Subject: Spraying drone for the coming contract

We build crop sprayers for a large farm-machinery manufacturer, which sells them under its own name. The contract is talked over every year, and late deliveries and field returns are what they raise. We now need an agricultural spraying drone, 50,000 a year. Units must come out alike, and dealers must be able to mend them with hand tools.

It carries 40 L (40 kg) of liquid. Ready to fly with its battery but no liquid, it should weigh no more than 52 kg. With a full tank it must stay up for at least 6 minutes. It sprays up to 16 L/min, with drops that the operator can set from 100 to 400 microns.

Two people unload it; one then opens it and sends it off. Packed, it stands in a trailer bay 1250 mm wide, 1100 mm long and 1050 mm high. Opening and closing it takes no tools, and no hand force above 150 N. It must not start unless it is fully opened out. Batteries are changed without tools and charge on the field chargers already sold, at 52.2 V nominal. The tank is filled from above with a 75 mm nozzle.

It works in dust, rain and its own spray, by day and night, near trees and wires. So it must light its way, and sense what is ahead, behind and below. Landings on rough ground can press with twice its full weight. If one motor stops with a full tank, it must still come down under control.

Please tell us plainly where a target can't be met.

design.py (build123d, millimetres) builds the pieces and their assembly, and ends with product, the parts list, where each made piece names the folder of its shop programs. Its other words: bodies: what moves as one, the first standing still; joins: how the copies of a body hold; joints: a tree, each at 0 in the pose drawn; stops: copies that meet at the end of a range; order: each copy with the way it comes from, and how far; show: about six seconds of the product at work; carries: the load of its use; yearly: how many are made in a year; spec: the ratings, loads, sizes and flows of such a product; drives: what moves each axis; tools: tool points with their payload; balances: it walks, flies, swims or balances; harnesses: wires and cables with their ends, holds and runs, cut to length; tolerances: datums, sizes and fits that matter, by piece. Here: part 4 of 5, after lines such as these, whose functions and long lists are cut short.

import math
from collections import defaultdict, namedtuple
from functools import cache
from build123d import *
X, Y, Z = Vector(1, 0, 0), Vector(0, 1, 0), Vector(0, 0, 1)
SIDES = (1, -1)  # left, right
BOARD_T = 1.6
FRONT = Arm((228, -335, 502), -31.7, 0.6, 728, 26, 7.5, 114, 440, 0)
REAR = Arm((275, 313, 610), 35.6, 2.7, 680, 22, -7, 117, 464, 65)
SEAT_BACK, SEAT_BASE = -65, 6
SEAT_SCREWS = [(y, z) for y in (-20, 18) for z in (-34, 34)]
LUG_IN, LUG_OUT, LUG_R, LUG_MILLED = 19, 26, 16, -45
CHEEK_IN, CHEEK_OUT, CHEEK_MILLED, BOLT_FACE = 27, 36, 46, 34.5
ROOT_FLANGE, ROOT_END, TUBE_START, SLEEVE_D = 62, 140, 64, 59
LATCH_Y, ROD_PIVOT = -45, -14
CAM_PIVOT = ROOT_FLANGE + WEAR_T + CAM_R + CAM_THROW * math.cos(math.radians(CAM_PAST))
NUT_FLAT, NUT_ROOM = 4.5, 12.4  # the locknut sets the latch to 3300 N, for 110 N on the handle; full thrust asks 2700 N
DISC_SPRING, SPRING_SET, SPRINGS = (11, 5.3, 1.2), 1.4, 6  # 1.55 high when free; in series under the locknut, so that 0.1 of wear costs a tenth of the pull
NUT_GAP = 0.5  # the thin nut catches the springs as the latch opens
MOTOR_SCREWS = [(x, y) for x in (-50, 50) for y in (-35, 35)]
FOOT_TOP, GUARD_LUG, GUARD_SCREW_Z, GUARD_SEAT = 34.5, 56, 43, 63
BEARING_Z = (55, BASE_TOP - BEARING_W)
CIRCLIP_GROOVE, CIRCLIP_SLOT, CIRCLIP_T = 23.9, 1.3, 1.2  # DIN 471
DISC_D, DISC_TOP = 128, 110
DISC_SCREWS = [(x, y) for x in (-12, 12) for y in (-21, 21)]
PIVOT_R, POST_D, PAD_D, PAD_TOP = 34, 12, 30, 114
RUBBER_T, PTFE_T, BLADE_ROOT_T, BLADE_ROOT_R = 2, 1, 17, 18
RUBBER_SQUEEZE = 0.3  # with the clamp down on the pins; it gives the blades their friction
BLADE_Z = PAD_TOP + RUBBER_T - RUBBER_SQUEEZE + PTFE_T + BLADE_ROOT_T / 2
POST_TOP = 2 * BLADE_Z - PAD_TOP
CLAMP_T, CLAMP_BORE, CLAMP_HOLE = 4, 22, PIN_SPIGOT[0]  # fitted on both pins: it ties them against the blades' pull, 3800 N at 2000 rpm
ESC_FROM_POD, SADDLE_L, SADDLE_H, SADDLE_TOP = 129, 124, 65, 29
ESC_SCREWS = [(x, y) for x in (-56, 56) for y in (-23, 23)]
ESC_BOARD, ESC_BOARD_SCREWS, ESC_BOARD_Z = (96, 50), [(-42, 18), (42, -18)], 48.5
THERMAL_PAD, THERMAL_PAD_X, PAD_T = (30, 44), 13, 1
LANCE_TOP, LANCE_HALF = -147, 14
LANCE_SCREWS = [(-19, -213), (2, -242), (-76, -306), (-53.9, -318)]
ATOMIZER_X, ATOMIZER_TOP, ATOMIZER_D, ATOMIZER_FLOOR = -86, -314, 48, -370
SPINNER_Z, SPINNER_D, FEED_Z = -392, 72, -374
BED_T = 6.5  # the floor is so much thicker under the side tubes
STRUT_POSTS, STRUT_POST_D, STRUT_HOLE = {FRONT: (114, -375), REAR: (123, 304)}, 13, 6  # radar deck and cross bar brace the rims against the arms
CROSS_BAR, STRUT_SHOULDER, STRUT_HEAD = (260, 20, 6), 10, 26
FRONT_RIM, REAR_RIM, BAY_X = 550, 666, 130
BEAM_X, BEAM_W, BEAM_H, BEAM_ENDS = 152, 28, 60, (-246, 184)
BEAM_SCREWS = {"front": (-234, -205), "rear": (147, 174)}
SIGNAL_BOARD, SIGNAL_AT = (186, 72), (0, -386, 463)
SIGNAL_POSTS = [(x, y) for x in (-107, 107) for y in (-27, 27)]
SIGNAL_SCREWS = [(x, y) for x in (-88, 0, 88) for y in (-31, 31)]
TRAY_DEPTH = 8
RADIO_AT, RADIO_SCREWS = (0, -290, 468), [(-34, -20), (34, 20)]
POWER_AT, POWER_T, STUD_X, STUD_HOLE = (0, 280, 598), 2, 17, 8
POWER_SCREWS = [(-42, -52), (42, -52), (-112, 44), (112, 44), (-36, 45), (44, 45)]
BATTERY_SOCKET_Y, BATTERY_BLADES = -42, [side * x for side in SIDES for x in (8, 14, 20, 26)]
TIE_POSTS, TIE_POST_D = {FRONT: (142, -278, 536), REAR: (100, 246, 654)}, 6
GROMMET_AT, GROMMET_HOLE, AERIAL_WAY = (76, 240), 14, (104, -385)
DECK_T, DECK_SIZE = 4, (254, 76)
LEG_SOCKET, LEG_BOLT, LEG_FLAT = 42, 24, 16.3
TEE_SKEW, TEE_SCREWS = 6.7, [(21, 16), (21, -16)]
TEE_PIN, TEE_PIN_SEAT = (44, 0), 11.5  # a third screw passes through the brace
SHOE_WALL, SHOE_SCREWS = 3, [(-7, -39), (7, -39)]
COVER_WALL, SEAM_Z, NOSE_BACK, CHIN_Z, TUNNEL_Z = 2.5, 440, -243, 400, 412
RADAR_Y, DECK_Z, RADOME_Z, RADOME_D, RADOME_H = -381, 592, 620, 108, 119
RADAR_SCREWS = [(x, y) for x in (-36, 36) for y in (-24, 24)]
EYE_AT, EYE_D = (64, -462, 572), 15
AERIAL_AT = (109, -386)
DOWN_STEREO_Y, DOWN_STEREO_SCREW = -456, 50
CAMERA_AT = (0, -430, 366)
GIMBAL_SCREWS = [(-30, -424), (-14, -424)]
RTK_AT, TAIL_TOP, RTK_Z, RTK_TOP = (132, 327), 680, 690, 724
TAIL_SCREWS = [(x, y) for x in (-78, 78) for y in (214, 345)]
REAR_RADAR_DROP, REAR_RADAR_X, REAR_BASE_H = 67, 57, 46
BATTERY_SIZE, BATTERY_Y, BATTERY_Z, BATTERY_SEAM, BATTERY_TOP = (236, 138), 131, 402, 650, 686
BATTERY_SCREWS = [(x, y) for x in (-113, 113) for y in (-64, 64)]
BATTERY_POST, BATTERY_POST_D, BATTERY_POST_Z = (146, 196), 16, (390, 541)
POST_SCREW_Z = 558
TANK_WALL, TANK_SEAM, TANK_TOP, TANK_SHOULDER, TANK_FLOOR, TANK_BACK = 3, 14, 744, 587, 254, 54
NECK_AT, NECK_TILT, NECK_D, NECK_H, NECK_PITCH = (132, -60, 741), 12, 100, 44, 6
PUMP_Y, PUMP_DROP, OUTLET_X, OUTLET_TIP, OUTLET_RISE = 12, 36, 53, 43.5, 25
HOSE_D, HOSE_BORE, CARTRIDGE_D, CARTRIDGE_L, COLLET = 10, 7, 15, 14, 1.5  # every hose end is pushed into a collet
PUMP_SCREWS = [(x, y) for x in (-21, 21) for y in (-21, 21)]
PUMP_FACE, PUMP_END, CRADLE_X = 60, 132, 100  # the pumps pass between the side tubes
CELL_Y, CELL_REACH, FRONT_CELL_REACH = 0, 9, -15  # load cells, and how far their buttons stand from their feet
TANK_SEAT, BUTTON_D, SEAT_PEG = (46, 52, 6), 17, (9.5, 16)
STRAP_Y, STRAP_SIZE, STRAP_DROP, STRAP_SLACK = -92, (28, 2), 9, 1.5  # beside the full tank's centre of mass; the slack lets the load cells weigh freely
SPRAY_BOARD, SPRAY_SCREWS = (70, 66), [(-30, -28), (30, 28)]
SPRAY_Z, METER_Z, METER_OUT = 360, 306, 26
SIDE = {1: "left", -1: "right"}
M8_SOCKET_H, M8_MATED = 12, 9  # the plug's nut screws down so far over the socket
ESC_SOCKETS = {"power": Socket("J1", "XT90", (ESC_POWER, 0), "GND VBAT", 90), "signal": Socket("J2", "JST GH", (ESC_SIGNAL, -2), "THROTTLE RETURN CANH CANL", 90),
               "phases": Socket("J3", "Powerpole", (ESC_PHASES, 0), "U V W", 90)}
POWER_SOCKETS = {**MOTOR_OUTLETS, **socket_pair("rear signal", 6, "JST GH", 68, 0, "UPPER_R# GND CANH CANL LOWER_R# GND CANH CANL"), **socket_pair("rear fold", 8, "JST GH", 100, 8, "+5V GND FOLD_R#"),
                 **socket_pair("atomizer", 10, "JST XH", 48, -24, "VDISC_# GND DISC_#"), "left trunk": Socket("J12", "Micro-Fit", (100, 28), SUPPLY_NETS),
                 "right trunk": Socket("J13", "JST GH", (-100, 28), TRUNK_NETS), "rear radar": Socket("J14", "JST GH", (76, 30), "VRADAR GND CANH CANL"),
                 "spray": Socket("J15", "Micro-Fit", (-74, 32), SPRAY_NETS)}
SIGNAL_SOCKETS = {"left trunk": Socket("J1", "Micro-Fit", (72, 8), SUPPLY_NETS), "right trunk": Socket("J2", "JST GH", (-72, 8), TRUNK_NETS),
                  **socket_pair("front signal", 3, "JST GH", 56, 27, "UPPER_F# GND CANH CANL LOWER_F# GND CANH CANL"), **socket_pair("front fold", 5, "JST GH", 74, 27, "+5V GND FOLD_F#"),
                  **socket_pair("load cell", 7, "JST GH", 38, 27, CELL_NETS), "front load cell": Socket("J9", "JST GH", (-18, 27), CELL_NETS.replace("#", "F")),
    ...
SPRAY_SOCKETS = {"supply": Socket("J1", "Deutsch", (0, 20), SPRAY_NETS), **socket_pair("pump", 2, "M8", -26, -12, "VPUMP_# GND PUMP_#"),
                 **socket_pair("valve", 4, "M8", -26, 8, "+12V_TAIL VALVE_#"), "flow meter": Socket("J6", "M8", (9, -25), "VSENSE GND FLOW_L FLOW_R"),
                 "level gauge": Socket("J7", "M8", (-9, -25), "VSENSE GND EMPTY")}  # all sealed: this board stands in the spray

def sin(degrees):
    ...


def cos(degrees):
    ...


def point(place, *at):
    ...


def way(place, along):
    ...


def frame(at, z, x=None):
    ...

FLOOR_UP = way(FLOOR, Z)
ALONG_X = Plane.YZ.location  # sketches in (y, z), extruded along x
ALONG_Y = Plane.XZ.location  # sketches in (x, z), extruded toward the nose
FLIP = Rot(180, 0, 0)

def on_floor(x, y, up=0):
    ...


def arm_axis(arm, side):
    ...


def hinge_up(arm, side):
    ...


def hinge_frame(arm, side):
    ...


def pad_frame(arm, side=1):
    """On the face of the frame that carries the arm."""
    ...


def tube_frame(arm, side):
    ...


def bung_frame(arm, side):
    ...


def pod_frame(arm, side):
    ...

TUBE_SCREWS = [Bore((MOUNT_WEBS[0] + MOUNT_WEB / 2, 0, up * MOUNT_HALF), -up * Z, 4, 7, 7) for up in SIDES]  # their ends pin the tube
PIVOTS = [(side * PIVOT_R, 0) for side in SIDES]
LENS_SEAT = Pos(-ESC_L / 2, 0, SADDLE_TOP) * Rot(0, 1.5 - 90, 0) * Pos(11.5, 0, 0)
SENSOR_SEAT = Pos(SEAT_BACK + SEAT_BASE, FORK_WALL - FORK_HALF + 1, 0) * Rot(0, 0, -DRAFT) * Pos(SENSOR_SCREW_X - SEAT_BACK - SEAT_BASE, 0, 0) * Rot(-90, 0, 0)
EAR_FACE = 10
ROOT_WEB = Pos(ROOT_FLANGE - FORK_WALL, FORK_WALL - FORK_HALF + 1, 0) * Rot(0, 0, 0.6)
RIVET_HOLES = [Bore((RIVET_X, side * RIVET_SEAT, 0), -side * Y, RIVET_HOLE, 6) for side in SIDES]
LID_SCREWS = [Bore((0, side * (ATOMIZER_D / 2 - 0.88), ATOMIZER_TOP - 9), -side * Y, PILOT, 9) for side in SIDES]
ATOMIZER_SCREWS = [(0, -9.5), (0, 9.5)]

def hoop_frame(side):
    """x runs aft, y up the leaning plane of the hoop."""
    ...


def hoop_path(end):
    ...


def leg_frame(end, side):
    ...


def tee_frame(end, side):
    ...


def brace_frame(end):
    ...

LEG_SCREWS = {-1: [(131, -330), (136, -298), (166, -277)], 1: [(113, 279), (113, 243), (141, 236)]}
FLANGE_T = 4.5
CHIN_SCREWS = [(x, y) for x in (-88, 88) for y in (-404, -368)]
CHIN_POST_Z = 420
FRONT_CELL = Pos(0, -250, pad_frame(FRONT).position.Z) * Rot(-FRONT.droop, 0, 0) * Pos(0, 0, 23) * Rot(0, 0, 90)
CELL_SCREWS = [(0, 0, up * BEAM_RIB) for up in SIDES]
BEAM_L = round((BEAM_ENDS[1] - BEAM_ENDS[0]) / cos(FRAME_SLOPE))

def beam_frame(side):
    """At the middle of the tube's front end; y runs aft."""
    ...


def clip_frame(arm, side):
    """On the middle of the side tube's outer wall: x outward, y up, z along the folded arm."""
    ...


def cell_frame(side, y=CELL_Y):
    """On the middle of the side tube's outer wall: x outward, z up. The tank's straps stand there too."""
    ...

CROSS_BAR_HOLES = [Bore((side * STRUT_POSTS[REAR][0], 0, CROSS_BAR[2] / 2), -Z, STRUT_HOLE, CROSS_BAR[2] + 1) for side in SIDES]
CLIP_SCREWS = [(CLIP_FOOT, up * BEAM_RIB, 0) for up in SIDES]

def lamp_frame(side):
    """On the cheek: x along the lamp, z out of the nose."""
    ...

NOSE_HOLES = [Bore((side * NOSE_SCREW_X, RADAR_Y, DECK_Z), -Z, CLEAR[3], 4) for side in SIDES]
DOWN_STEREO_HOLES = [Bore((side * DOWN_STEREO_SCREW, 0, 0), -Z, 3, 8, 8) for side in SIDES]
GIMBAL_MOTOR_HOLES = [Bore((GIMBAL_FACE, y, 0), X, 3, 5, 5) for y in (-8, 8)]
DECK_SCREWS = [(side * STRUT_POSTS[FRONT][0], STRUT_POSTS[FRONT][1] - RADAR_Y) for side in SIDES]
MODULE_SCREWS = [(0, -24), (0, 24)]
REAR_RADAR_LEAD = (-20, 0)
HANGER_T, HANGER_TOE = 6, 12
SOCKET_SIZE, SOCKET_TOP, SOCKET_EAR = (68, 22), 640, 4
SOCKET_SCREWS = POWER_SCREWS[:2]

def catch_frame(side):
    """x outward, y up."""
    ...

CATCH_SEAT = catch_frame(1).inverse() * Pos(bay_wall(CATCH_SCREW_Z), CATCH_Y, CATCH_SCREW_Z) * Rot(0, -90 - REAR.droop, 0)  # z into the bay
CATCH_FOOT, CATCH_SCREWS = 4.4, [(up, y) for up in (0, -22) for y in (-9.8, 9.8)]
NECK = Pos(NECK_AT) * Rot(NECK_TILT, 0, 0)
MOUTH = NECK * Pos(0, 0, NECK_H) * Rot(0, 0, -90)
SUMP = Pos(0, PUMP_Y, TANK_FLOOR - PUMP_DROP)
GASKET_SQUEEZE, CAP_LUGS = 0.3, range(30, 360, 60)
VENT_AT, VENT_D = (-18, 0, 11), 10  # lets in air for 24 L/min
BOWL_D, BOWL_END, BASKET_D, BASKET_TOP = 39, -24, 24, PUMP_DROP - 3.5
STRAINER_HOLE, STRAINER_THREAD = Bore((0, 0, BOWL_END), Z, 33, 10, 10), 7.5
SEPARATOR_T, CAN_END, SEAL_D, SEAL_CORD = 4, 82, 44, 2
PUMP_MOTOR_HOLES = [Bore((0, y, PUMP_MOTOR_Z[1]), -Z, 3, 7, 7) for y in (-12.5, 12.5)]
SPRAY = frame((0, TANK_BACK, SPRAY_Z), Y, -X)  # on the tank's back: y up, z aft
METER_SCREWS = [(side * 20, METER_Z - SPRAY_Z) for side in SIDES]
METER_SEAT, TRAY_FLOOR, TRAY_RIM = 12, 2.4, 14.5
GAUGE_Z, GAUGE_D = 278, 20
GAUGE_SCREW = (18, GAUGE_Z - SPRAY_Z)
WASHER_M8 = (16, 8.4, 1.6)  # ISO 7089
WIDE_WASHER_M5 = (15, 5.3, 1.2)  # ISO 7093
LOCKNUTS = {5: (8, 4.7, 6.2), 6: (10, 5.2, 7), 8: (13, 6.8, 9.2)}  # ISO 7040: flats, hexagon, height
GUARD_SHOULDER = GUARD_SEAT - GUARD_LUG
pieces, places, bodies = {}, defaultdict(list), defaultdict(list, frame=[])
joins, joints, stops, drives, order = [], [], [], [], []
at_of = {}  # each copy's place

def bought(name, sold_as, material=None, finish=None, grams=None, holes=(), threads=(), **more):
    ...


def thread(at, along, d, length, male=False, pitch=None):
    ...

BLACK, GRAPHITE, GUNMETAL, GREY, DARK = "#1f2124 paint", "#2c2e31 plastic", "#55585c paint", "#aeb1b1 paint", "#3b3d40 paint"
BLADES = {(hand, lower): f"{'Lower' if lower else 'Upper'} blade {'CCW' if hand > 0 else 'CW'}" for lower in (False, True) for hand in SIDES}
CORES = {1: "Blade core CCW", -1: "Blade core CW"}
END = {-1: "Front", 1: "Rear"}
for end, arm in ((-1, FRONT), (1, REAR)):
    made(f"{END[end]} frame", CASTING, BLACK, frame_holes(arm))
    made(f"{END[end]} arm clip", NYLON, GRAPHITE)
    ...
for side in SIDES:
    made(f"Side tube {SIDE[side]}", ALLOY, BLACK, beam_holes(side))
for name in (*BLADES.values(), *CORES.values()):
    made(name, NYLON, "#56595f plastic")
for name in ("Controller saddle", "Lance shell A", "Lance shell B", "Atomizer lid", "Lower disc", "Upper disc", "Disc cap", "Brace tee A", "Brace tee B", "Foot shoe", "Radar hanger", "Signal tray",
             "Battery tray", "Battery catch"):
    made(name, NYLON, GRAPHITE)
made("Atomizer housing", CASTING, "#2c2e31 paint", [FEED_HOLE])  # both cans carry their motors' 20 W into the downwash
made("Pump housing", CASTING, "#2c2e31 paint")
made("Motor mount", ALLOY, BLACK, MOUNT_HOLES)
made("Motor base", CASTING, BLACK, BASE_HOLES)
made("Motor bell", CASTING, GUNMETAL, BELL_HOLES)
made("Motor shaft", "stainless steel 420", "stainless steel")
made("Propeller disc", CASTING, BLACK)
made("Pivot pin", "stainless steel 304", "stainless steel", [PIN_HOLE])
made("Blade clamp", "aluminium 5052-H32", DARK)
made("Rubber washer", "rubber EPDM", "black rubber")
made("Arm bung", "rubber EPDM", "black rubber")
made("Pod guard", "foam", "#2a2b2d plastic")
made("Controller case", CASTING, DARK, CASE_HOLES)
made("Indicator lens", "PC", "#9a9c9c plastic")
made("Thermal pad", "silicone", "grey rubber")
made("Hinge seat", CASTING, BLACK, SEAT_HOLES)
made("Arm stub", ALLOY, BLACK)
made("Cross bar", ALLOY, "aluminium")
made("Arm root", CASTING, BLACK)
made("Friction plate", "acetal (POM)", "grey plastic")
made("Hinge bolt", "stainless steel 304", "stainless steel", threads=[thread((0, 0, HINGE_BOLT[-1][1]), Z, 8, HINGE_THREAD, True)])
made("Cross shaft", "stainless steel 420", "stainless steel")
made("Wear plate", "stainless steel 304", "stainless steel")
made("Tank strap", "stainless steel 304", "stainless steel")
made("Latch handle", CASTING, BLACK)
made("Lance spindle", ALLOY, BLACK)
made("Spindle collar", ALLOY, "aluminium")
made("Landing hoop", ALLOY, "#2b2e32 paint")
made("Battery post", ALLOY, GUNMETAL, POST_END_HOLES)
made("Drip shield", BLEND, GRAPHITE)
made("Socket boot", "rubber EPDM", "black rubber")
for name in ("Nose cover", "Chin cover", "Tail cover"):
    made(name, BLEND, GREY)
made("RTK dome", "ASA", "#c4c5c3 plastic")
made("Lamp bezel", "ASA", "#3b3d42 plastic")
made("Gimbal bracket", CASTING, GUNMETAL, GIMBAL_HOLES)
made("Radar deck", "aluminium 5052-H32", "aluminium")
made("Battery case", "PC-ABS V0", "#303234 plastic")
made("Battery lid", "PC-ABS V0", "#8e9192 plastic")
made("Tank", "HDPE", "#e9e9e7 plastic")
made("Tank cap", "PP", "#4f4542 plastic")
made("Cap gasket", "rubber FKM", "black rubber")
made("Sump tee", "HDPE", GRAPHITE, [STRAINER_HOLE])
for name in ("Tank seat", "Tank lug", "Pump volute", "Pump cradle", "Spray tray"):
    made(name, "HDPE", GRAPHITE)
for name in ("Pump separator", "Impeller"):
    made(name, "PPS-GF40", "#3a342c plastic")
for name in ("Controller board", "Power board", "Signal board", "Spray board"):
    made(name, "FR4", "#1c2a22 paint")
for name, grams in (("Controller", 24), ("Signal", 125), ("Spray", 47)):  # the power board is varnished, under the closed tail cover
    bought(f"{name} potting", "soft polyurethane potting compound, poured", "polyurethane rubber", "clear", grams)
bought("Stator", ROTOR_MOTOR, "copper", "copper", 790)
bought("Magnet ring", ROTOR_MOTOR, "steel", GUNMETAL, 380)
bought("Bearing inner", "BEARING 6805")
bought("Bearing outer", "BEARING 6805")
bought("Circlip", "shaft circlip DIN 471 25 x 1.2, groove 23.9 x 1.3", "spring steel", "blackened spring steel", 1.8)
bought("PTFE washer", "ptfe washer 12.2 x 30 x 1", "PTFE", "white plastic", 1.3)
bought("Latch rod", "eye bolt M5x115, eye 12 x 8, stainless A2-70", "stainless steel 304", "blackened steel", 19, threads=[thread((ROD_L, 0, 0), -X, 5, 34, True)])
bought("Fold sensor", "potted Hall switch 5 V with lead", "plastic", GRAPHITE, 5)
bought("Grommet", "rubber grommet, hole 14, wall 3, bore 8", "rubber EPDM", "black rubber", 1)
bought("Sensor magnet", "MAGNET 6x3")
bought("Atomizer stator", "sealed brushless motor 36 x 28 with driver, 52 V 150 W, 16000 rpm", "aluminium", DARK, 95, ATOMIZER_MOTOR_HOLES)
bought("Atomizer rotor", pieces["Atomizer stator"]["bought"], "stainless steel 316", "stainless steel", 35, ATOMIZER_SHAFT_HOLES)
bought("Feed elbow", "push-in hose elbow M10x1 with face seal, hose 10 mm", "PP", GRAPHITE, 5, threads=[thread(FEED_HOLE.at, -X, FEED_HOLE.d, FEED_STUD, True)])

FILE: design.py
bought("Side load cell", "load cell 50 kg, 5 V bridge, with foot", "aluminium", DARK, 80)
bought("Front load cell", "load cell 50 kg, 5 V bridge, with tall foot", "aluminium", DARK, 110)
bought("Spotlight", "twin-lens LED spotlight module 12 V 10 W", "aluminium", "#ececec plastic", 35)
bought("Forward stereo camera", "stereo camera module, 128 mm base, 12 V 2 W", "aluminium", DARK, 60)
bought("Downward stereo camera", "sealed stereo camera, 72 mm base, 12 V 2 W", "aluminium", GUNMETAL, 70, DOWN_STEREO_HOLES)
bought("Gimbal stator", "gimbal motor 30 x 23 with encoder and driver, 12 V 3 W", "aluminium", "#8e9192 paint", 32, GIMBAL_MOTOR_HOLES)
bought("Gimbal rotor", pieces["Gimbal stator"]["bought"], "aluminium", DARK, 14)
bought("Pilot camera", "sealed video camera 12 V 2 W", "plastic", GRAPHITE, 60)
bought("Aerial", "rod aerial 2.4 and 5.8 GHz, M6 stud, with coaxial lead", "plastic", GRAPHITE, 12, threads=[thread((0, 0, 0), Z, 6, 10, True)])
bought("RTK aerial", "helical GNSS aerial with coaxial lead", "plastic", "green plastic", 18)
bought("Radar module", "phased array radar module 24 GHz, 12 V 12 W", "aluminium", "green paint", 260)
bought("Radio module", "potted avionics module: stereo vision processor, radio link and dual RTK receiver, 12 V 15 W", "aluminium", GUNMETAL, 110)
bought("Battery socket", "battery connector with eight blades and two data pins, 300 A, 700 A for 10 s, board side", "copper", GRAPHITE, 130)
bought("Cell stack", "lithium pouch cell stack 14S 52.2 V 30 Ah with potted protection board, CAN gauge, thermistors, fuse, switch and a blade plug that floats by 1 mm", "plastic", "#b9bcc0 plastic", 11200)
bought("Strainer", "screw-in basket strainer 24 x 47, 50 mesh, on a winged M33x1.5 plug with face seal", "PP", GRAPHITE, 20, threads=[thread((0, 0, BOWL_END), Z, STRAINER_HOLE.d, STRAINER_THREAD, True)])
bought("Hose cartridge", "push-in cartridge for hose 10, barbed, with collet and O-ring, 10 bar", "PP", GRAPHITE, 3)
bought("Vent valve", "duckbill vent valve for a 10 mm hole, wall 3, opens inward at 3 mbar", "rubber FKM", "black rubber", 1.5)
bought("Level gauge", "potted capacitive level switch 12 V, senses through 10 mm of plastic", "plastic", GRAPHITE, 9)
bought("Pump seal", "ORING 44x2", "rubber FKM")
bought("Pump spindle", "headed pump spindle 3 x 32, polished, barbed end", "stainless steel 316", "stainless steel", 2)
bought("Impeller bush", "flanged pump bush 3 x 6 x 26, flange 8, resin-impregnated carbon graphite", "carbon graphite", "black plastic", 1.1)
bought("Impeller magnet", "six-pole magnetic coupling 0.3 N m, sealed inner rotor 20, outer rotor 38", "ferrite", "dark grey plastic", 20)
bought("Drive magnet", pieces["Impeller magnet"]["bought"], "steel", "zinc steel", 85)
bought("Pump stator", "sealed brushless motor 42 x 32 with driver, 52 V 150 W, 11000 rpm", "aluminium", DARK, 130, PUMP_MOTOR_HOLES)
bought("Pump rotor", pieces["Pump stator"]["bought"], "steel", "steel", 55)
bought("Flow meter", "two-channel electromagnetic flow meter 12 V, 0.3 to 20 L/min, push-in inlets for hose 10", "PP", GRAPHITE, 140, threads=[thread((side * OUTLET_X, 12, METER_OUT), -Y, 12, 9, False, 1.5) for side in SIDES])
bought("Solenoid valve", "2/2 solenoid valve 12 V 4 W, M12x1.5 to a push-in outlet for hose 10, closed at rest", "PP", GRAPHITE, 70, threads=[thread((0, 0, 0), -Z, 12, 8, True, 1.5)])
bought("Guard screw", "shoulder screw 4 x 7, M3, stainless", "stainless steel 304", "stainless steel", 1.8, threads=[thread((0, 0, -GUARD_SHOULDER), -Z, 3, 5, True)])
bought("Thin nut", "ISO4035 M5", finish="stainless steel")
bought("Washer M8", "ISO7089 M8", finish="stainless steel")
bought("Wide washer M5", "washer ISO 7093 5.3 x 15 x 1.2, stainless", "stainless steel 304", "stainless steel", 1.5)
bought("Disc spring", "conical spring washer DIN 6796 M5, 11 x 5.3 x 1.2, 1.55 high when free", "spring steel", "zinc steel", 0.7)
bought("Blind rivet", "stainless steel blind rivet 4 x 10, dome, grip 4.5 to 6.5, set wet with sealant", "stainless steel 304", "stainless steel", 1.5, set=True)
bought("Strut screw", "shoulder screw 6 x 10, M5, ISO 7379, stainless", "stainless steel 304", "stainless steel", 6, threads=[thread((0, 0, -STRUT_SHOULDER), -Z, 5, 9.5, True)])
for d in LOCKNUTS:
    bought(f"Locknut M{d}", f"ISO7040 M{d}", finish="stainless steel")
SCREW_KINDS = {"Cap": "ISO4762", "Button": "ISO7380", "Tapping": "TAPPING"}  # machine screws are A2-70 with a locking patch (DIN 267-28), which these names leave out


def fit(name, place=Location(), body="frame", to=None, by=None):
    """Places a copy and gives its name."""
    places[name].append(place)
    copy = f"{name}-{len(places[name])}"
    bodies[body].append(copy)
    at_of[copy] = place
    if to:
        joins.append([copy, to, by])
    return copy


def put(steps, copies, source=None, travel=0):
    steps.append({"put": copies if isinstance(copies, list) else [copies], **({"from": source, "travel": travel} if travel else {})})
    return copies


def pour(steps, name, place, into, body="frame"):
    put(steps, fit(name, place, body, into, "glue"))
    steps[-1]["in_place"] = "poured"


def group(steps, name, members, source, travel):
    steps.append({"group": name, "steps": members})
    put(steps, "@" + name, source, travel)


def screws(steps, size, place, spots, out=Z, body="frame"):
    kind, thread_and_length = size.split()
    name = f"{kind} screw {thread_and_length}"
    bought(name, f"{SCREW_KINDS[kind]} {thread_and_length}", finish="stainless steel")
    return put(steps, [fit(name, place * frame(at, out), body) for at in spots], way(place, out), float(size.split("x")[-1]) + 3)


def sided(name, side):
    return f"{name}-{1 if side > 0 else 2}"


def level(spots, z):
    return [(x, y, z) for x, y in spots]


def hinge(name, on, place, axis=Z, **more):
    joints.append({"name": name, "type": "hinge", "on": on, "moves": name, "at": place.position, "axis": way(place, axis), **more})


def limits(joint, *ends):
    stops.extend({"joint": joint, "at": angle, "between": pair} for angle, pair in ends)
    return [angle for angle, _ in ends]


def drive(joint, by, rated, peak, rpm):
    drives.append({"joint": joint, "by": by, "rated": rated, "peak": peak, "speed": 6 * rpm})


def fit_frame():
    put(order, fit("Front frame"))
    put(order, [fit(f"Side tube {SIDE[side]}", beam_frame(side)) for side in SIDES], Z, 120)
    screws(order, "Button M8x20", Location(), [on_floor(side * BEAM_X, y, -BED_T) for side in SIDES for y in BEAM_SCREWS["front"]], -FLOOR_UP)
    put(order, fit("Rear frame"), -Z, 160)
    screws(order, "Button M8x20", Location(), [on_floor(side * BEAM_X, y, -BED_T) for side in SIDES for y in BEAM_SCREWS["rear"]], -FLOOR_UP)
    for side in SIDES:
        put(order, fit("Grommet", frame(on_floor(side * GROMMET_AT[0], GROMMET_AT[1]), FLOOR_UP)), -FLOOR_UP, 10)
        post = Pos(side * BATTERY_POST[0], BATTERY_POST[1])
        put(order, fit("Battery post", post), -Z, 20)
        screws(order, "Button M5x25", post, [(0, 0, POST_SCREW_Z)])
        put(order, fit("Side load cell", cell_frame(side)), side * X, 30)
        screws(order, "Button M5x12", cell_frame(side) * Pos(6, 0, 0), CELL_SCREWS, X)
        for end, arm in ((-1, FRONT), (1, REAR)):
            clip = clip_frame(arm, side)
            put(order, fit(f"{END[end]} arm clip", clip), side * X, 60)
            screws(order, "Button M5x12", clip, CLIP_SCREWS, X)
    put(order, fit("Battery tray"), -Z, 30)
    screws(order, "Button M5x16", Location(), [(side * BATTERY_POST[0], BATTERY_POST[1], BATTERY_POST_Z[0] - 4) for side in SIDES], -Z)
    for side in SIDES:
        put(order, fit("Battery catch", catch_frame(side)), -side * X, 20)
        screws(order, "Button M3x8", catch_frame(side) * CATCH_SEAT, level(CATCH_SCREWS, CATCH_FOOT))
        order[-1]["travel"] = 30


def fit_rear_radar(tube):
    brace, steps = at_of[tube] * frame((0, 0, 0), -X, -Y), []
    put(steps, tube)
    place, radar = brace * Pos(0, -REAR_RADAR_DROP, -REAR_RADAR_X), []
    base = put(radar, fit("Rear radar base", place))
    put(radar, fit("Grommet", place * Pos(*REAR_RADAR_LEAD, -REAR_BASE_H)), X, 10)
    put(radar, fit("Radar module", place), -X, 20)
    screws(radar, "Button M3x10", place, level(MODULE_SCREWS, 3))
    put(radar, fit("Rear radome", place, to=base, by="glue"), -X, 120)
    group(steps, "rear radar", radar, -Z, 20)
    for face, size in ((brace * Pos(0, 0, RADOME_H - REAR_RADAR_X), "Tapping 2.9x13"), (brace * Pos(0, 0, -REAR_RADAR_X - REAR_BASE_H) * Rot(0, 180, 0), "Button M3x12")):
        put(steps, fit("Radar hanger", face, to=tube, by="glue"), way(face, Z), 150)
        screws(steps, size, face, [(0, -REAR_RADAR_DROP, HANGER_T)])
    return steps


def fit_landing_gear():
    for side in SIDES:
        hoop = []
        put(hoop, fit("Landing hoop", hoop_frame(side)))
        for end in (-1, 1):
            leg = leg_frame(end, side)
            put(hoop, fit(f"{END[end]} {SIDE[side]} leg bracket", leg), way(leg, Z), LEG_SOCKET + 5)
            screws(hoop, "Button M5x40", leg, [(side * LEG_FLAT, 0, -LEG_BOLT)], side * X)
            put(hoop, fit("Locknut M5", leg * frame((-side * LEG_FLAT, 0, -LEG_BOLT), -side * X)), way(leg, -side * X), 12)
            centre = hoop_frame(side) * Pos(hoop_path(end)[3].arc_center)
            halves = [centre, centre * Rot(0, 180, 0)]
            for half in halves:
                put(hoop, fit("Foot shoe", half, to=hoop[0]["put"][0], by="clamp"), way(half, Z), 20)
            for half in halves:
                screws(hoop, "Tapping 2.9x13", half, [(*SHOE_SCREWS[0], 4.5)])
        group(order, f"{SIDE[side]} hoop", hoop, -Z, 30)
        for end in (-1, 1):
            screws(order, "Button M5x12", Location(), [on_floor(side * x, y, -FLANGE_T) for x, y in LEG_SCREWS[end]], -FLOOR_UP)
    for end in (-1, 1):
        tees = {side: tee_frame(end, side) for side in SIDES}
        for facing in SIDES:
            for side, tee in tees.items():
                half = put(order, fit("Brace tee A" if side == facing else "Brace tee B", tee), way(tee, side * facing * Z), 20)
                joins.extend([half, tube, "clamp"] for tube in (sided("Landing hoop", side), f"{END[end]} brace-1"))
            if facing > 0:
                brace = fit(f"{END[end]} brace", brace_frame(end))
                if end > 0:
                    group(order, "rear brace", fit_rear_radar(brace), -way(tees[1], Z), 20)
                else:
                    put(order, brace, -way(tees[1], Z), 20)
        for tee in tees.values():
            screws(order, "Tapping 2.9x13", tee, level(TEE_SCREWS, 4.5))
            screws(order, "Tapping 2.9x25", tee, [(*TEE_PIN, TEE_PIN_SEAT)])


def fit_motor(steps, name, arm_body, place):
    motor, rotor, out = [], [], way(place, Z)
    base = put(motor, fit("Motor base", place, arm_body))
    shaft = fit("Motor shaft", place, name)
    for z, source, travel in zip(BEARING_Z, (-out, out), (36, 10)):
        seat = place * Pos(0, 0, z)
        put(motor, [fit("Bearing outer", seat, arm_body, base, "press"), fit("Bearing inner", seat, name, shaft, "glue")], source, travel)
    stator = put(motor, fit("Stator", place, arm_body, base, "glue"), out, 40)
    turn = place * Rot(0, 0, azimuths[name] * math.copysign(1, out.Z))
    bell = put(rotor, fit("Motor bell", turn, name, shaft, "press"))
    put(rotor, shaft, out, 60)
    ring = put(rotor, fit("Magnet ring", turn, name, bell, "glue"), -out, 55)
    group(motor, name, rotor, out, 55)
    put(motor, fit("Circlip", place * Pos(0, 0, BEARING_Z[0] - CIRCLIP_SLOT + 0.05), name, shaft, "snap"), -out, 28)
    group(steps, name + " motor", motor, out, 25)
    screws(steps, "Button M4x14", place, level(MOTOR_SCREWS, FOOT_TOP), body=arm_body)
    hinge(name, arm_body, place, Z * math.copysign(1, out.Z))
    drive(name, [stator, ring], 9, 19, 2500)  # rated: 37 A rms in each phase and 30 A from the battery, which hovers 103 kg; peak: the current limit; speed: unloaded
    return base, turn


def fit_blade(name, place, hand, lower, out):
    shots = []
    core = put(shots, fit(CORES[hand], place, name))
    blade = put(shots, fit(BLADES[hand, lower], place, name, core, "overmould"), out, 60)
    group(order, name, shots, out, 32)
    return blade


def fit_propeller(name, turn, hand, lower, spindle=None):
    out, hub = way(turn, Z), []
    pivots, z, layers = [turn * Rot(0, 0, a) * Pos(PIVOT_R, 0, 0) for a in (0, 180)], PAD_TOP - RUBBER_SQUEEZE, []
    plate = put(hub, fit("Propeller disc", turn, name))
    pins = put(hub, [fit("Pivot pin", pivot, name, plate, "press") for pivot in pivots], -out, 36)
    group(order, name + " disc", hub, out, 90)
    screws(order, "Button M4x10", turn, level(DISC_SCREWS, DISC_TOP), body=name)
    stack = [("Rubber washer", RUBBER_T), ("PTFE washer", PTFE_T)]
    for piece, thick in [*stack, (None, BLADE_ROOT_T), *stack[::-1]]:
        if piece:
            layers.append(put(order, [fit(piece, pivot * Pos(0, 0, z), name, pin if piece == "Rubber washer" else None, "press") for pivot, pin in zip(pivots, pins)], out, 32))
        else:
            blades = [fit_blade(f"{name} blade {i + 1}", pivot * Pos(0, 0, BLADE_Z) * Rot(180 * lower, 0, 0), hand, lower, out) for i, pivot in enumerate(pivots)]
        z += thick
    put(order, fit("Blade clamp", turn * Pos(0, 0, POST_TOP), name), out, 55)
    put(order, [fit("Wide washer M5", pivot * Pos(0, 0, POST_TOP + CLAMP_T), name) for pivot in pivots], out, 5)
    screws(order, "Button M5x10", turn, level(PIVOTS, POST_TOP + CLAMP_T + WIDE_WASHER_M5[2]), body=name)
    for i, pivot in enumerate(pivots):
        joint, other = f"{name} blade {i + 1}", blades[1 - i]
        swing = [(BLADE_STOPS["trailing"], other), (BLADE_STOPS["disc"], plate) if lower else (BLADE_STOPS["leading"], other)]
        if spindle:
            swing = [(angle, spindle) for angle in BLADE_STOPS["spindle"]]
        hinge(joint, name, pivot * Pos(0, 0, BLADE_Z), -Z if lower else Z, range=limits(joint, *sorted((hand * a, [blades[i], meets]) for a, meets in swing)), holds_by=[layers[2][i], blades[i]])


def fit_controller(steps, name, body, place):
    unit, out = [], way(place, Z)
    case = put(unit, fit("Controller case", place, body))
    put(unit, fit("Thermal pad", place * Pos(THERMAL_PAD_X, 0, ESC_BOARD_Z), body, case, "glue"), -out, 30)
    board = put(unit, fit("Controller board", place * Pos(0, 0, ESC_BOARD_Z) * FLIP, body), -out, 30)
    screws(unit, "Button M3x6", at_of[board], level(ESC_BOARD_SCREWS, BOARD_T), body=body)
    put(unit, fit("Indicator lens", place * LENS_SEAT, body, case, "glue"), way(place * LENS_SEAT, Z), 10)
    pour(unit, "Controller potting", place, case, body)
    group(steps, name, unit, out, 45)
    screws(steps, "Tapping 2.9x13", place, level(ESC_SCREWS, SADDLE_TOP + 3), body=body)
    return board


def fit_lance(name, arm_body, pod):
    unit, place, up = [], pod * Pos(ATOMIZER_X, 0, 0), way(pod, Z)
    housing = put(unit, fit("Atomizer housing", place, arm_body))
    motor = put(unit, [fit("Atomizer stator", place, arm_body), fit("Atomizer rotor", place, name)], up, 85)
    screws(unit, "Button M3x8", place, level(ATOMIZER_SCREWS, FEED_Z + 1.5), -Z, arm_body)
    put(unit, fit("Feed elbow", place, arm_body), way(pod, X), 12)
    put(unit, fit("Atomizer lid", place, arm_body), up, 15)
    for hole in LID_SCREWS:
        screws(unit, "Tapping 2.9x9.5", place, [hole.at], -hole.along, arm_body)
    spinner, discs = place * Pos(0, 0, SPINNER_Z), []
    lower = put(discs, fit("Lower disc", spinner, name))
    put(discs, fit("Upper disc", spinner, name, lower, "weld"), up, 10)
    group(unit, name + " discs", discs, -up, 15)
    put(unit, fit("Disc cap", spinner, name), -up, 10)
    screws(unit, "Button M3x10", spinner, [(0, 0, -3)], -Z, name)
    shells = pod * ALONG_Y
    put(order, fit("Lance shell B", shells, arm_body), way(shells, -Z), 20)
    group(order, name, unit, way(shells, Z), 40)
    put(order, fit("Lance shell A", shells, arm_body), way(shells, Z), 20)
    screws(order, "Tapping 2.9x25", shells, level(LANCE_SCREWS, LANCE_HALF), body=arm_body)
    hinge(name, arm_body, spinner)
    drive(name, motor, 0.09, 0.18, 16000)


def fit_arm(name, arm, side):
    body, end = name + " arm", "Front" if arm is FRONT else "Rear"
    joint, pod, along = hinge_frame(arm, side), pod_frame(arm, side), way(arm_axis(arm, side), X)
    top = hinge_up(arm, side)
    up = way(joint, top * Z)
    if arm.stub:
        put(order, fit("Arm stub", pad_frame(arm, side)), along, 30)
    seat = put(order, fit("Hinge seat", joint), along, 30)
    screws(order, "Cap M6x80" if arm.stub else "Cap M6x16", joint, [(SEAT_BACK + SEAT_BASE, y, z) for y, z in SEAT_SCREWS], X)
    put(order, fit("Fold sensor", joint * SENSOR_SEAT), way(joint * SENSOR_SEAT, Z), 60)
    screws(order, "Button M3x10", joint * SENSOR_SEAT, [(0, 0, 5)])

    steps = []
    root = put(steps, fit("Arm root", joint, body))
    plate = put(steps, fit("Wear plate", joint * frame((ROOT_FLANGE, LATCH_Y, 0), X, -Z), body, root, "glue"), along, 10)
    put(steps, fit("Sensor magnet", joint * ROOT_WEB * frame((-51, 0, 0), Y), body, root, "glue"), way(joint, Y), 60)
    tube = put(steps, fit(f"{end} arm tube", tube_frame(arm, side), body, root, "glue"), along, 85)
    for hole in RIVET_HOLES:
        put(steps, fit("Blind rivet", joint * frame(hole.at, -hole.along), body, tube, "stake"), way(joint, -hole.along), 14)
    put(steps, fit("Arm bung", bung_frame(arm, side), body, tube, "press"), along, 280)
    put(steps, fit("Motor mount", pod, body, tube, "glue"), along, 45)
    for hole in TUBE_SCREWS:
        screws(steps, "Button M4x8", pod, [hole.at], -hole.along, body)
    saddles = [tube_frame(arm, side) * Pos(arm.length - ESC_FROM_POD, 0, 0) * Rot(a, 0, 0) for a in (90, -90)]
    for saddle in saddles:
        put(steps, fit("Controller saddle", saddle, body, tube, "glue"), way(saddle, Z), 30)
    spindle = None
    for deck, place, saddle in zip(("upper", "lower"), (pod, pod * FLIP), saddles):
        base, turns[f"{name} {deck} rotor"] = fit_motor(steps, f"{name} {deck} rotor", body, place)
        if arm is REAR and deck == "lower":
            motor, support = steps[-3]["steps"], []
            collar = put(support, fit("Spindle collar", place, body, base, "press"))
            spindle = put(support, fit("Lance spindle", pod, body, collar, "glue"), way(place, Z), 25)
            group(motor, name + " spindle", support, way(pod, Z), 165)
    for deck, saddle in zip(("upper", "lower"), saddles):
        fit_controller(steps, f"{name} {deck} controller", body, saddle)
    for place in (pod, pod * FLIP):
        put(steps, fit("Pod guard", place, body), way(place, Z), 115)
        for face in SIDES:
            put(steps, fit("Guard screw", place * frame((0, face * GUARD_SEAT, GUARD_SCREW_Z), face * Y), body), way(place, face * Y), 24)
    for face in SIDES:
        put(order, fit("Friction plate", joint * frame((0, 0, face * LUG_OUT), face * Z)), way(joint, face * Z), 10)
    group(order, body, steps, along, 50)
    put(order, fit("Hinge bolt", joint * frame((0, 0, top * BOLT_FACE), top * Z), body), up, 86)
    under = joint * frame((0, 0, -top * BOLT_FACE), -top * Z)
    put(order, fit("Washer M8", under, body), -up, 17)
    put(order, fit("Locknut M8", under * Pos(0, 0, WASHER_M8[2]), body), -up, 15)

    latch, pivot, cam = [], joint * Pos(ROD_PIVOT, LATCH_Y, 0), joint * Pos(CAM_PIVOT, LATCH_Y, 0)
    rod_joint, handle_joint = name + " latch rod", name + " latch handle"
    handle = put(latch, fit("Latch handle", cam * Rot(90, 0, 0), handle_joint))
    put(latch, fit("Cross shaft", cam, rod_joint), way(joint, -Z), 28)
    springs = [frame((NUT_FLAT + (i + 1 - i % 2) * SPRING_SET, 0, 0), X if i % 2 else -X) for i in range(SPRINGS)]
    for spring in springs:
        put(latch, fit("Disc spring", cam * spring, rod_joint), way(joint, -Y), 20)
    nuts = (("Locknut M5", 1, SPRINGS * SPRING_SET), ("Thin nut", -1, NUT_GAP))
    put(latch, [fit(nut, cam * frame((out * (NUT_FLAT + off), 0, 0), out * X, Y), rod_joint) for nut, out, off in nuts], way(joint, -Y), 20)
    eye = put(latch, fit("Latch rod", pivot, rod_joint), -along, 45)
    order.extend([{"group": name + " latch", "steps": latch}, {"put": [f"@{name} latch"], "path": [along * 22, way(joint, -Y) * 40]}])
    screws(order, "Button M5x30", pivot, [(0, 0, top * EAR_FACE)], top * Z)
    put(order, fit("Locknut M5", pivot * frame((0, 0, -top * EAR_FACE), -top * Z)), -up, 14)
    hinge(rod_joint, "frame", pivot, -Z, range=limits(rod_joint, (0, [eye, root]), (ROD_OPEN, [eye, seat])), after={handle_joint: HANDLE_OPEN}, holds_by=[handle, plate])
    hinge(handle_joint, rod_joint, cam, -Z, range=limits(handle_joint, (0, [handle, root]), (HANDLE_STOP, [handle, root])), holds_by=[handle, plate])
    clip = sided(f"{end} arm clip", side)
    hinge(body, "frame", joint, range=limits(body, (0, [root, seat]), (arm.fold, [tube, clip])), holds_by=[handle, plate], after=stowed(name))  # folded, it is held by the clip, whose jaws spring aside in the last two degrees
    return spindle

def fit_electronics():
    put(order, fit("Signal tray", Pos(SIGNAL_AT)), Z, 110)
    screws(order, "Button M3x10", Pos(SIGNAL_AT), level(SIGNAL_POSTS, 3 - TRAY_DEPTH))
    put(order, fit("Signal board", Pos(SIGNAL_AT)), Z, 110)
    screws(order, "Tapping 2.9x9.5", Pos(SIGNAL_AT), level(SIGNAL_SCREWS, BOARD_T))
    pour(order, "Signal potting", Pos(SIGNAL_AT), "Signal tray-1")
    put(order, fit("Radio module", Pos(RADIO_AT)), Z, 100)
    screws(order, "Button M3x10", Pos(RADIO_AT), level(RADIO_SCREWS, 3))
    put(order, fit("Front load cell", FRONT_CELL), Y, 40)
    screws(order, "Button M5x12", FRONT_CELL * Pos(6, 0, 0), CELL_SCREWS, X)
    power = []
    board = put(power, fit("Power board", Pos(POWER_AT)))
    put(power, fit("Battery socket", Pos(POWER_AT) * Pos(0, BATTERY_SOCKET_Y, POWER_T), to=board, by="solder"), Z, 10)
    group(order, "power board", power, Z, 80)
    screws(order, "Button M3x12", Pos(POWER_AT), level(SOCKET_SCREWS, POWER_T + SOCKET_EAR))
    screws(order, "Button M3x8", Pos(POWER_AT), level(POWER_SCREWS[2:], POWER_T))


def fit_nose():
    radar, place, deck = [], Pos(0, RADAR_Y, RADOME_Z), Pos(0, RADAR_Y, FRONT_RIM)
    base = put(radar, fit("Front radar base", place))
    put(radar, fit("Radar module", place), Z, 20)
    screws(radar, "Button M3x10", place, level(MODULE_SCREWS, 3))
    put(radar, fit("Front radome", place, to=base, by="glue"), Z, 120)
    put(radar, fit("Radar deck", deck), -Z, 10)
    screws(radar, "Button M3x10", deck, level(RADAR_SCREWS, 0), -Z)
    group(order, "front radar", radar, Z, 30)
    put(order, [fit("Strut screw", deck * Pos(*at, DECK_T)) for at in DECK_SCREWS], Z, 23)
    put(order, fit("Drip shield", to=base, by="glue"), Z, 200)
    joins.extend(["Drip shield-1", under, "glue"] for under in ("Radar deck-1", "Front frame-1"))

    chin, gimbal, camera = [], [], Pos(CAMERA_AT)
    put(chin, fit("Chin cover"))
    put(chin, fit("Downward stereo camera", Pos(0, DOWN_STEREO_Y, TUNNEL_Z)), -Z, 20)
    put(gimbal, fit("Gimbal bracket", camera))
    motor = put(gimbal, [fit("Gimbal stator", camera), fit("Gimbal rotor", camera, "camera tilt")], X, 40)
    screws(gimbal, "Button M3x8", camera * Pos(-4, 0, 0), [h.at for h in GIMBAL_MOTOR_HOLES], -X)
    put(gimbal, fit("Pilot camera", camera, "camera tilt", motor[1], "glue"), X, 15)
    group(chin, "gimbal", gimbal, -Z, 30)
    screws(chin, "Button M3x8", Location(), level([(side * DOWN_STEREO_SCREW, DOWN_STEREO_Y) for side in SIDES] + GIMBAL_SCREWS, TUNNEL_Z + COVER_WALL))
    spots = [Pos(side * AERIAL_AT[0], AERIAL_AT[1], CHIN_Z) for side in SIDES]
    put(chin, [fit("Aerial", spot) for spot in spots], -Z, 15)
    put(chin, [fit("Locknut M6", spot * Pos(0, 0, COVER_WALL)) for spot in spots], Z, 12)
    group(order, "chin", chin, -Z, 45)
    screws(order, "Button M3x10", Location(), level(CHIN_SCREWS, CHIN_POST_Z - COVER_WALL), -Z)
    hinge("camera tilt", "frame", camera, X, range=[-30, 90])
    drive("camera tilt", motor, 0.03, 0.08, 15)

    nose = []
    cover = put(nose, fit("Nose cover"))
    put(nose, fit("Forward stereo camera", Pos(0, *EYE_AT[1:]), to=cover, by="glue"), Y, 230)
    for side in SIDES:
        lamp, place = [], lamp_frame(side)
        bezel = put(lamp, fit("Lamp bezel", place, to=cover, by="glue"))
        put(lamp, fit("Spotlight", place, to=bezel, by="glue"), way(place, -Z), 10)
        group(nose, f"{SIDE[side]} lamp", lamp, -Y, 35)
    group(order, "nose", nose, -Y, 260)
    screws(order, "Button M3x10", Location(), [h.at for h in NOSE_HOLES])


def fit_tail():
    bar = Pos(0, STRUT_POSTS[REAR][1], REAR_RIM + CROSS_BAR[2] / 2)
    put(order, fit("Cross bar", bar), Z, 20)
    put(order, [fit("Strut screw", bar * Pos(h.at)) for h in CROSS_BAR_HOLES], Z, 23)
    tail, spots = [], [Pos(side * RTK_AT[0], RTK_AT[1], RTK_Z) for side in SIDES]
    cover = put(tail, fit("Tail cover"))
    for piece in ("RTK aerial", "RTK dome"):
        put(tail, [fit(piece, spot, to=cover, by="glue") for spot in spots], Z, 35)
    group(order, "tail", tail, Z, 45)
    screws(order, "Button M3x20", Location(), level(TAIL_SCREWS, TAIL_TOP))
    put(order, fit("Socket boot", to="Battery socket-1", by="press"), Z, 55)


def pump_frame(side):
    return SUMP * frame((0, 0, 0), side * X, (0, cos(OUTLET_RISE), sin(OUTLET_RISE)))


def fit_pump(steps, side, tee):
    name, place, pump, wet, dry, out = f"{SIDE[side]} pump", pump_frame(side), [], [], [], side * X
    volute = put(pump, fit("Pump volute", place, to=tee, by="weld"))
    put(pump, fit("Hose cartridge", place, to=volute, by="press"), way(place, X), 18)
    separator = put(wet, fit("Pump separator", place))
    put(wet, fit("Pump seal", place * Pos(0, 0, PUMP_FACE + 0.4 * SEAL_CORD)), -out, 5)
    runner = []
    impeller = put(runner, fit("Impeller", place, name))
    put(runner, fit("Impeller bush", place, name, impeller, "glue"), -out, 36)  # epoxy; the flange takes the thrust
    put(runner, fit("Impeller magnet", place, name, impeller, "glue"), out, 20)
    group(wet, name + " impeller", runner, -out, 25)
    put(wet, fit("Pump spindle", place, to=separator, by="press"), -out, 42)
    group(pump, name + " wet end", wet, out, 20)
    put(dry, fit("Pump housing", place))
    motor = put(dry, [fit("Pump stator", place), fit("Pump rotor", place, name)], -out, 100)
    screws(dry, "Button M3x8", place * Pos(0, 0, COVER_WALL), [h.at for h in PUMP_MOTOR_HOLES])
    put(dry, fit("Drive magnet", place, name, motor[1], "glue"), -out, 40)
    group(pump, name + " motor", dry, out, 30)
    screws(pump, "Tapping 2.9x19", place, level(PUMP_SCREWS, PUMP_FACE + SEPARATOR_T + 3))
    group(steps, name, pump, out, 20)
    put(steps, fit("Pump cradle", SUMP * Pos(side * CRADLE_X, 0, 0) * ALONG_X, to="Tank-1", by="weld"), out, 50)
    hinge(name, "frame", place * Pos(0, 0, CAN_END))
    drive(name, motor, 0.13, 0.26, 11000)


def valve_frame(side):
    return Pos(side * OUTLET_X, TANK_BACK + METER_OUT, METER_Z + 12) * Rot(0, 0, 90 - 90 * side)


def fit_tank():
    """The spray unit is built on the bench, and lowered into the frame as one."""
    unit = []
    tank = put(unit, fit("Tank"))
    for cell, reach in (("Side load cell-1", CELL_REACH), ("Side load cell-2", CELL_REACH), ("Front load cell-1", FRONT_CELL_REACH)):
        x, y, _ = point(at_of[cell], reach, 0, TANK_SHOULDER - TANK_SEAT[2] - at_of[cell].position.Z)
        seat = put(unit, fit("Tank seat", Pos(x, y, TANK_SHOULDER) * Rot(0, 0, 90 * (reach < 0)), to=tank, by="weld"), -Z, 20)
        joins.append([seat, cell, "rests"])
    straps = {side: cell_frame(side, STRAP_Y) for side in SIDES}
    for place in straps.values():
        put(unit, fit("Tank lug", place * Pos(0, 0, TANK_SHOULDER - place.position.Z), to=tank, by="weld"), -Z, 20)
    tee = put(unit, fit("Sump tee", SUMP, to=tank, by="weld"), -Z, 20)
    put(unit, fit("Strainer", SUMP), -Z, 60)
    for side in SIDES:
        fit_pump(unit, side, tee)
    put(unit, fit("Spray tray", SPRAY, to=tank, by="weld"), Y, 20)
    put(unit, fit("Spray board", SPRAY * Pos(0, 0, TRAY_DEPTH + 1)), Y, 20)
    screws(unit, "Tapping 2.9x9.5", SPRAY, level(SPRAY_SCREWS, TRAY_DEPTH + 1 + BOARD_T))
    pour(unit, "Spray potting", SPRAY, "Spray board-1")  # it encloses the board, and needs no bond to the polyethylene
    put(unit, fit("Level gauge", SPRAY * Pos(0, GAUGE_Z - SPRAY_Z, TRAY_FLOOR)), Y, 20)
    screws(unit, "Tapping 2.9x13", SPRAY, level([GAUGE_SCREW], METER_SEAT + 3))
    put(unit, fit("Flow meter", SPRAY * Pos(0, METER_Z - SPRAY_Z, 0)), Y, 20)
    screws(unit, "Tapping 2.9x13", SPRAY, level(METER_SCREWS, METER_SEAT + 3))
    put(unit, [fit("Solenoid valve", valve_frame(side)) for side in SIDES], Z, 12)
    group(order, "spray unit", unit, Z, 580)
    for side, place in straps.items():
        put(order, fit("Tank strap", place), side * X, 20)
        screws(order, "Button M5x8", place * Pos(STRAP_SIZE[1], 0, 0), CELL_SCREWS, X)
    closure = []
    cap = put(closure, fit("Tank cap", MOUTH, "tank cap"))
    put(closure, fit("Vent valve", MOUTH * Pos(VENT_AT), "tank cap", cap, "press"), way(NECK, Z), 16)
    gasket = put(closure, fit("Cap gasket", MOUTH * Pos(0, 0, -GASKET_SQUEEZE), "tank cap", cap, "press"), way(NECK, -Z), 25)
    group(order, "tank cap", closure, way(NECK, Z), 21)
    order[-1].update(lead=NECK_PITCH, at=MOUTH.position)
    hinge("tank cap", "frame", MOUTH, type="screw", pitch=NECK_PITCH, range=[*limits("tank cap", (0, [gasket, tank])), 900], comes_out=True, holds_by=[gasket, tank])


def fit_battery():
    battery, place = [], Pos(0, BATTERY_Y, 0)
    case = put(battery, fit("Battery case", place))
    put(battery, fit("Cell stack", place, to=case, by="glue"), Z, 260)
    put(battery, fit("Battery lid", place, to=case, by="glue"), Z, 45)  # on a bead of sealant
    screws(battery, "Tapping 2.9x13", place, level(BATTERY_SCREWS, BATTERY_SEAM + 3))
    joins.extend([[case, "Battery tray-1", "rests"], *([case, sided("Battery catch", side), "snap"] for side in SIDES)])
    group(order, "battery", battery, Z, 350)


# Each corner: its arm, side, the sense of its upper rotor, and how both propellers stand
CORNERS = {"front left": (FRONT, 1, -1, (88, 89)), "front right": (FRONT, -1, 1, (66, 66)), "rear left": (REAR, 1, 1, (50, 44)), "rear right": (REAR, -1, -1, (89, 89))}
BLADE_STOPS = {"trailing": -139.7, "leading": 144, "spindle": (-126, 121.6), "disc": 125.7}  # a blade swings until an edge meets its mate, the lance's spindle or the disc
HANDLE_OPEN, HANDLE_STOP, ROD_OPEN = 96, 100.2, 18.7
BLADES_STOWED = {FRONT: {"upper": 165, "lower": 152}, REAR: {"upper": 152, "lower": 155}}
TUCK, BLADES_CLOSED = 6, 91.7
azimuths = {f"{name} {deck} rotor": angle for name, corner in CORNERS.items() for deck, angle in zip(("upper", "lower"), corner[3])}
turns = {}


def rotors_parked(name, turns_made=0):
    """Stopped so that the folded blades lie back beside the arm."""
    arm, side, hand, _ = CORNERS[name]
    along = {deck: -hinge_up(arm, side) * angle - 90 for deck, angle in BLADES_STOWED[arm].items()}
    return {f"{name} {deck} rotor": (along[deck] - azimuths[f"{name} {deck} rotor"] + 180) % 360 - 180 + sense * hand * 360 * turns_made for deck, sense in (("upper", 1), ("lower", -1))}


def blades_folded(name):
    return {f"{name} {deck} rotor blade {i + 1}": 90 * sense for deck in ("upper", "lower") for i, sense in enumerate(SIDES)}


def blades_tucked(name, turns_made=0):
    """With both arms in their clips, the outer pair of blades is closed and pushed in."""
    arm, side, _, _ = CORNERS[name]
    rotor = f"{name} {'lower' if arm is FRONT else 'upper'} rotor"
    return {rotor: rotors_parked(name, turns_made)[rotor] - hinge_up(arm, side) * TUCK, **{f"{rotor} blade {i + 1}": BLADES_CLOSED * sense for i, sense in enumerate(SIDES)}}


def stowed(name):
    """What is done before this arm folds: the blades on its side are stowed, and the front arm goes first."""
    front, rear = (f"{end} {name.split()[1]}" for end in ("front", "rear"))
    first = {**stowed(front), front + " arm": FRONT.fold} if name == rear else {**rotors_parked(rear), **blades_folded(rear), **rotors_parked(front), **blades_folded(front)}
    return {**first, name + " latch handle": HANDLE_OPEN, name + " latch rod": ROD_OPEN}


fit_frame()
fit_landing_gear()
fit_electronics()
spindles = {name: fit_arm(name, arm, side) for name, (arm, side, _, _) in CORNERS.items()}
fit_nose()
fit_tail()
fit_tank()
for name, (arm, side, hand, _) in CORNERS.items():
    fit_propeller(f"{name} upper rotor", turns[f"{name} upper rotor"], hand, False)
    fit_propeller(f"{name} lower rotor", turns[f"{name} lower rotor"], -hand, True, spindles[name])
    if spindles[name]:
        fit_lance(f"{SIDE[side]} atomizer", name + " arm", pod_frame(arm, side))
fit_battery()


# ---------------------------------------------------------------- wiring
# VBAT       52.2 V from the battery's switch and fuse, 216 A in a laden hover; power board -> a 70 A fuse, a plug and a pair for each of eight speed controllers, 27 A each
#            -> phase leads, 33 A rms -> motors. At 4000 W, for a few seconds, a motor draws 77 A; its plugs bear 90 so long.
#            The controllers commutate without sensors, limit the phase current and stop on the flight controller's command; the battery's button cuts all.
# VPUMP      52.2 V, 6.3 A fuse; spray cable -> spray board -> a 3.5 A fuse and a lead for each pump, 2 A at 8 L/min.
# VDISC      52.2 V, a 3.5 A fuse a side; rear arm harnesses -> atomizers, 2.2 A each.
# +12V       4 A converter; left trunk -> signal board -> a fuse and a cable each for avionics module, front radar and stereo cameras, 2.6 A.
# +12V_LAMP  4 A converter; likewise for lamps, pilot camera and gimbal, 2.1 A. Either of these two rails keeps the flight controller alive.
# +12V_TAIL  4 A converter; rear radar cable, and spray cable -> valves, flow meter and level gauge, 1.8 A.
# +5V        from the signal board; load cells, front fold sensors and, by the right trunk, the rear ones.
# CAN        250 kbit/s, ended on the signal and spray boards. Each throttle has its own return, twisted with it, to an optocoupler.

harnesses = []
BOARDS = {"Controller": ESC_SOCKETS, "Power": POWER_SOCKETS, "Signal": SIGNAL_SOCKETS, "Spray": SPRAY_SOCKETS}
COLOURS = "red black white blue yellow green orange violet grey brown".split()
FREE_LENGTHS = {"front phases": [186], "rear phases": [186], "front arm": [100, 130, 580, 170, 585, *[122, 135] * 2], "rear arm": [120, 145, 75, 632, *[122, 135] * 2, 70, 625],
                "front fold sensor": [200], "rear fold sensor": [205], "lance hose": [224, 675, 634], "trunk": [100, 574, 165], "load cell": [175, 220, 70], "RTK aerial": [115, 584, 120], "aerial": [215],
                "front load cell": [185], "radio": [105], "rear radar": [310, 165, 240], "lamp": [130], "front radar": [180], "forward stereo": [115], "downward stereo": [140],
                "pilot camera": [250], "gimbal": [155], "spray": [265, 295], "pump": [220], "valve": [80], "pump hose": [88], "flow meter": [90], "level gauge": [125]}  # the same on both sides


def plug(board, name, **more):
    """An end in a socket of a board, and its nets."""
    socket, copy = BOARDS[board.split()[0]][name], board if "-" in board else board + " board-1"
    nets = socket.nets.split()
    end = outlet(copy, (*socket.at, BOARD_T + M8_SOCKET_H - M8_MATED), Z, f"M8 {len(nets)}") if socket.kind == "M8" else {"board": copy, "ref": socket.ref}
    return {**end, "keyed": "length and label", **more}, nets


def outlet(copy, at, out, by="lead", **more):
    """An end on a bought unit, in that unit's own frame."""
    return {"on": copy, "by": by, "at": point(at_of[copy], at), "out": way(at_of[copy], out), **more}


def hose_end(copy, mouth, out, **more):
    """Pushed through the collet, home on the port's stop."""
    return outlet(copy, Vector(mouth) - out * CARTRIDGE_L, out, "fitting", **more)


def tie(copy, at, along, **more):
    return {"tie": copy, "at": at, "along": Vector(along).normalized(), **more}


def sideways(side, *spots):
    return [Vector(side * x, y, z) for x, y, z in spots]


def within(place, *spots):
    return [point(place, at) for at in spots]


def post_tie(arm, side, z, along, d, **more):
    """Beside a frame's tie post, on the side that the sign of d picks."""
    x, y, _ = TIE_POSTS[arm]
    beside = Z.cross(Vector(along)).normalized() * math.copysign(abs(d) / 2 + TIE_POST_D / 2 + 0.8, d)
    return tie("Front frame-1" if arm is FRONT else "Rear frame-1", *sideways(side, Vector(x, y, z) + beside, along), **more)


def through_side_tube(side, up):
    return within(beam_frame(side), *((-side * 2, y, up) for y in (BEAM_L - 5, BEAM_L / 2, 15)))


def harness(name, after, ends, holds, runs, braided=(), **conductors):
    """runs: ends, holds and points in turn; braided: the holds from which a run goes on in a braid."""
    lengths, laid = iter(FREE_LENGTHS[" ".join(word for word in name.split() if word not in ("left", "right", "upper", "lower"))]), []
    for first, *rest in runs:
        run = [first, next(lengths)]
        for step in rest[:-1]:
            run += [step, next(lengths)] if isinstance(step, str) else [step]
        run.append(rest[-1])
        laid.append({"via": run, "cover": "braid"} if first in braided else run)
    harnesses.append({"name": name[0].upper() + name[1:], "after": after, "ends": ends, "holds": holds, "runs": laid, **conductors})


def line(name, after, start, path, end, kind, d, **more):
    """One cable or hose between two ends; path: points and ties."""
    holds = {f"tie {i}": step for i, step in enumerate(path) if isinstance(step, dict)}
    run = ["a", *(f"tie {i}" if isinstance(step, dict) else step for i, step in enumerate(path)), "b"]
    harness(name, after, {"a": start, "b": end}, holds, [run], cables=[{"kind": kind, "d": d, "from": "a", "to": "b", **more}])


def cable(name, after, socket, path, end, mm2, d, amps, kind="cable"):
    """amps: in each supply core, or a table by net."""
    start, nets = socket
    loads = amps if isinstance(amps, dict) else {net: amps for net in nets if net[0] in "+V" or net == "GND" or "LAMP" in net}
    cores = [[net, str(pin), str(pin), colour, loads.get(net, 0.02)] for pin, (net, colour) in enumerate(zip(nets, COLOURS), 1)]
    paired = any(net == "CANH" or net.endswith("_P") for net in nets)
    line(name, after, start, path, end, f"{len(nets)}x{mm2} {'twisted pair ' * paired}{kind}", d, cores=cores)
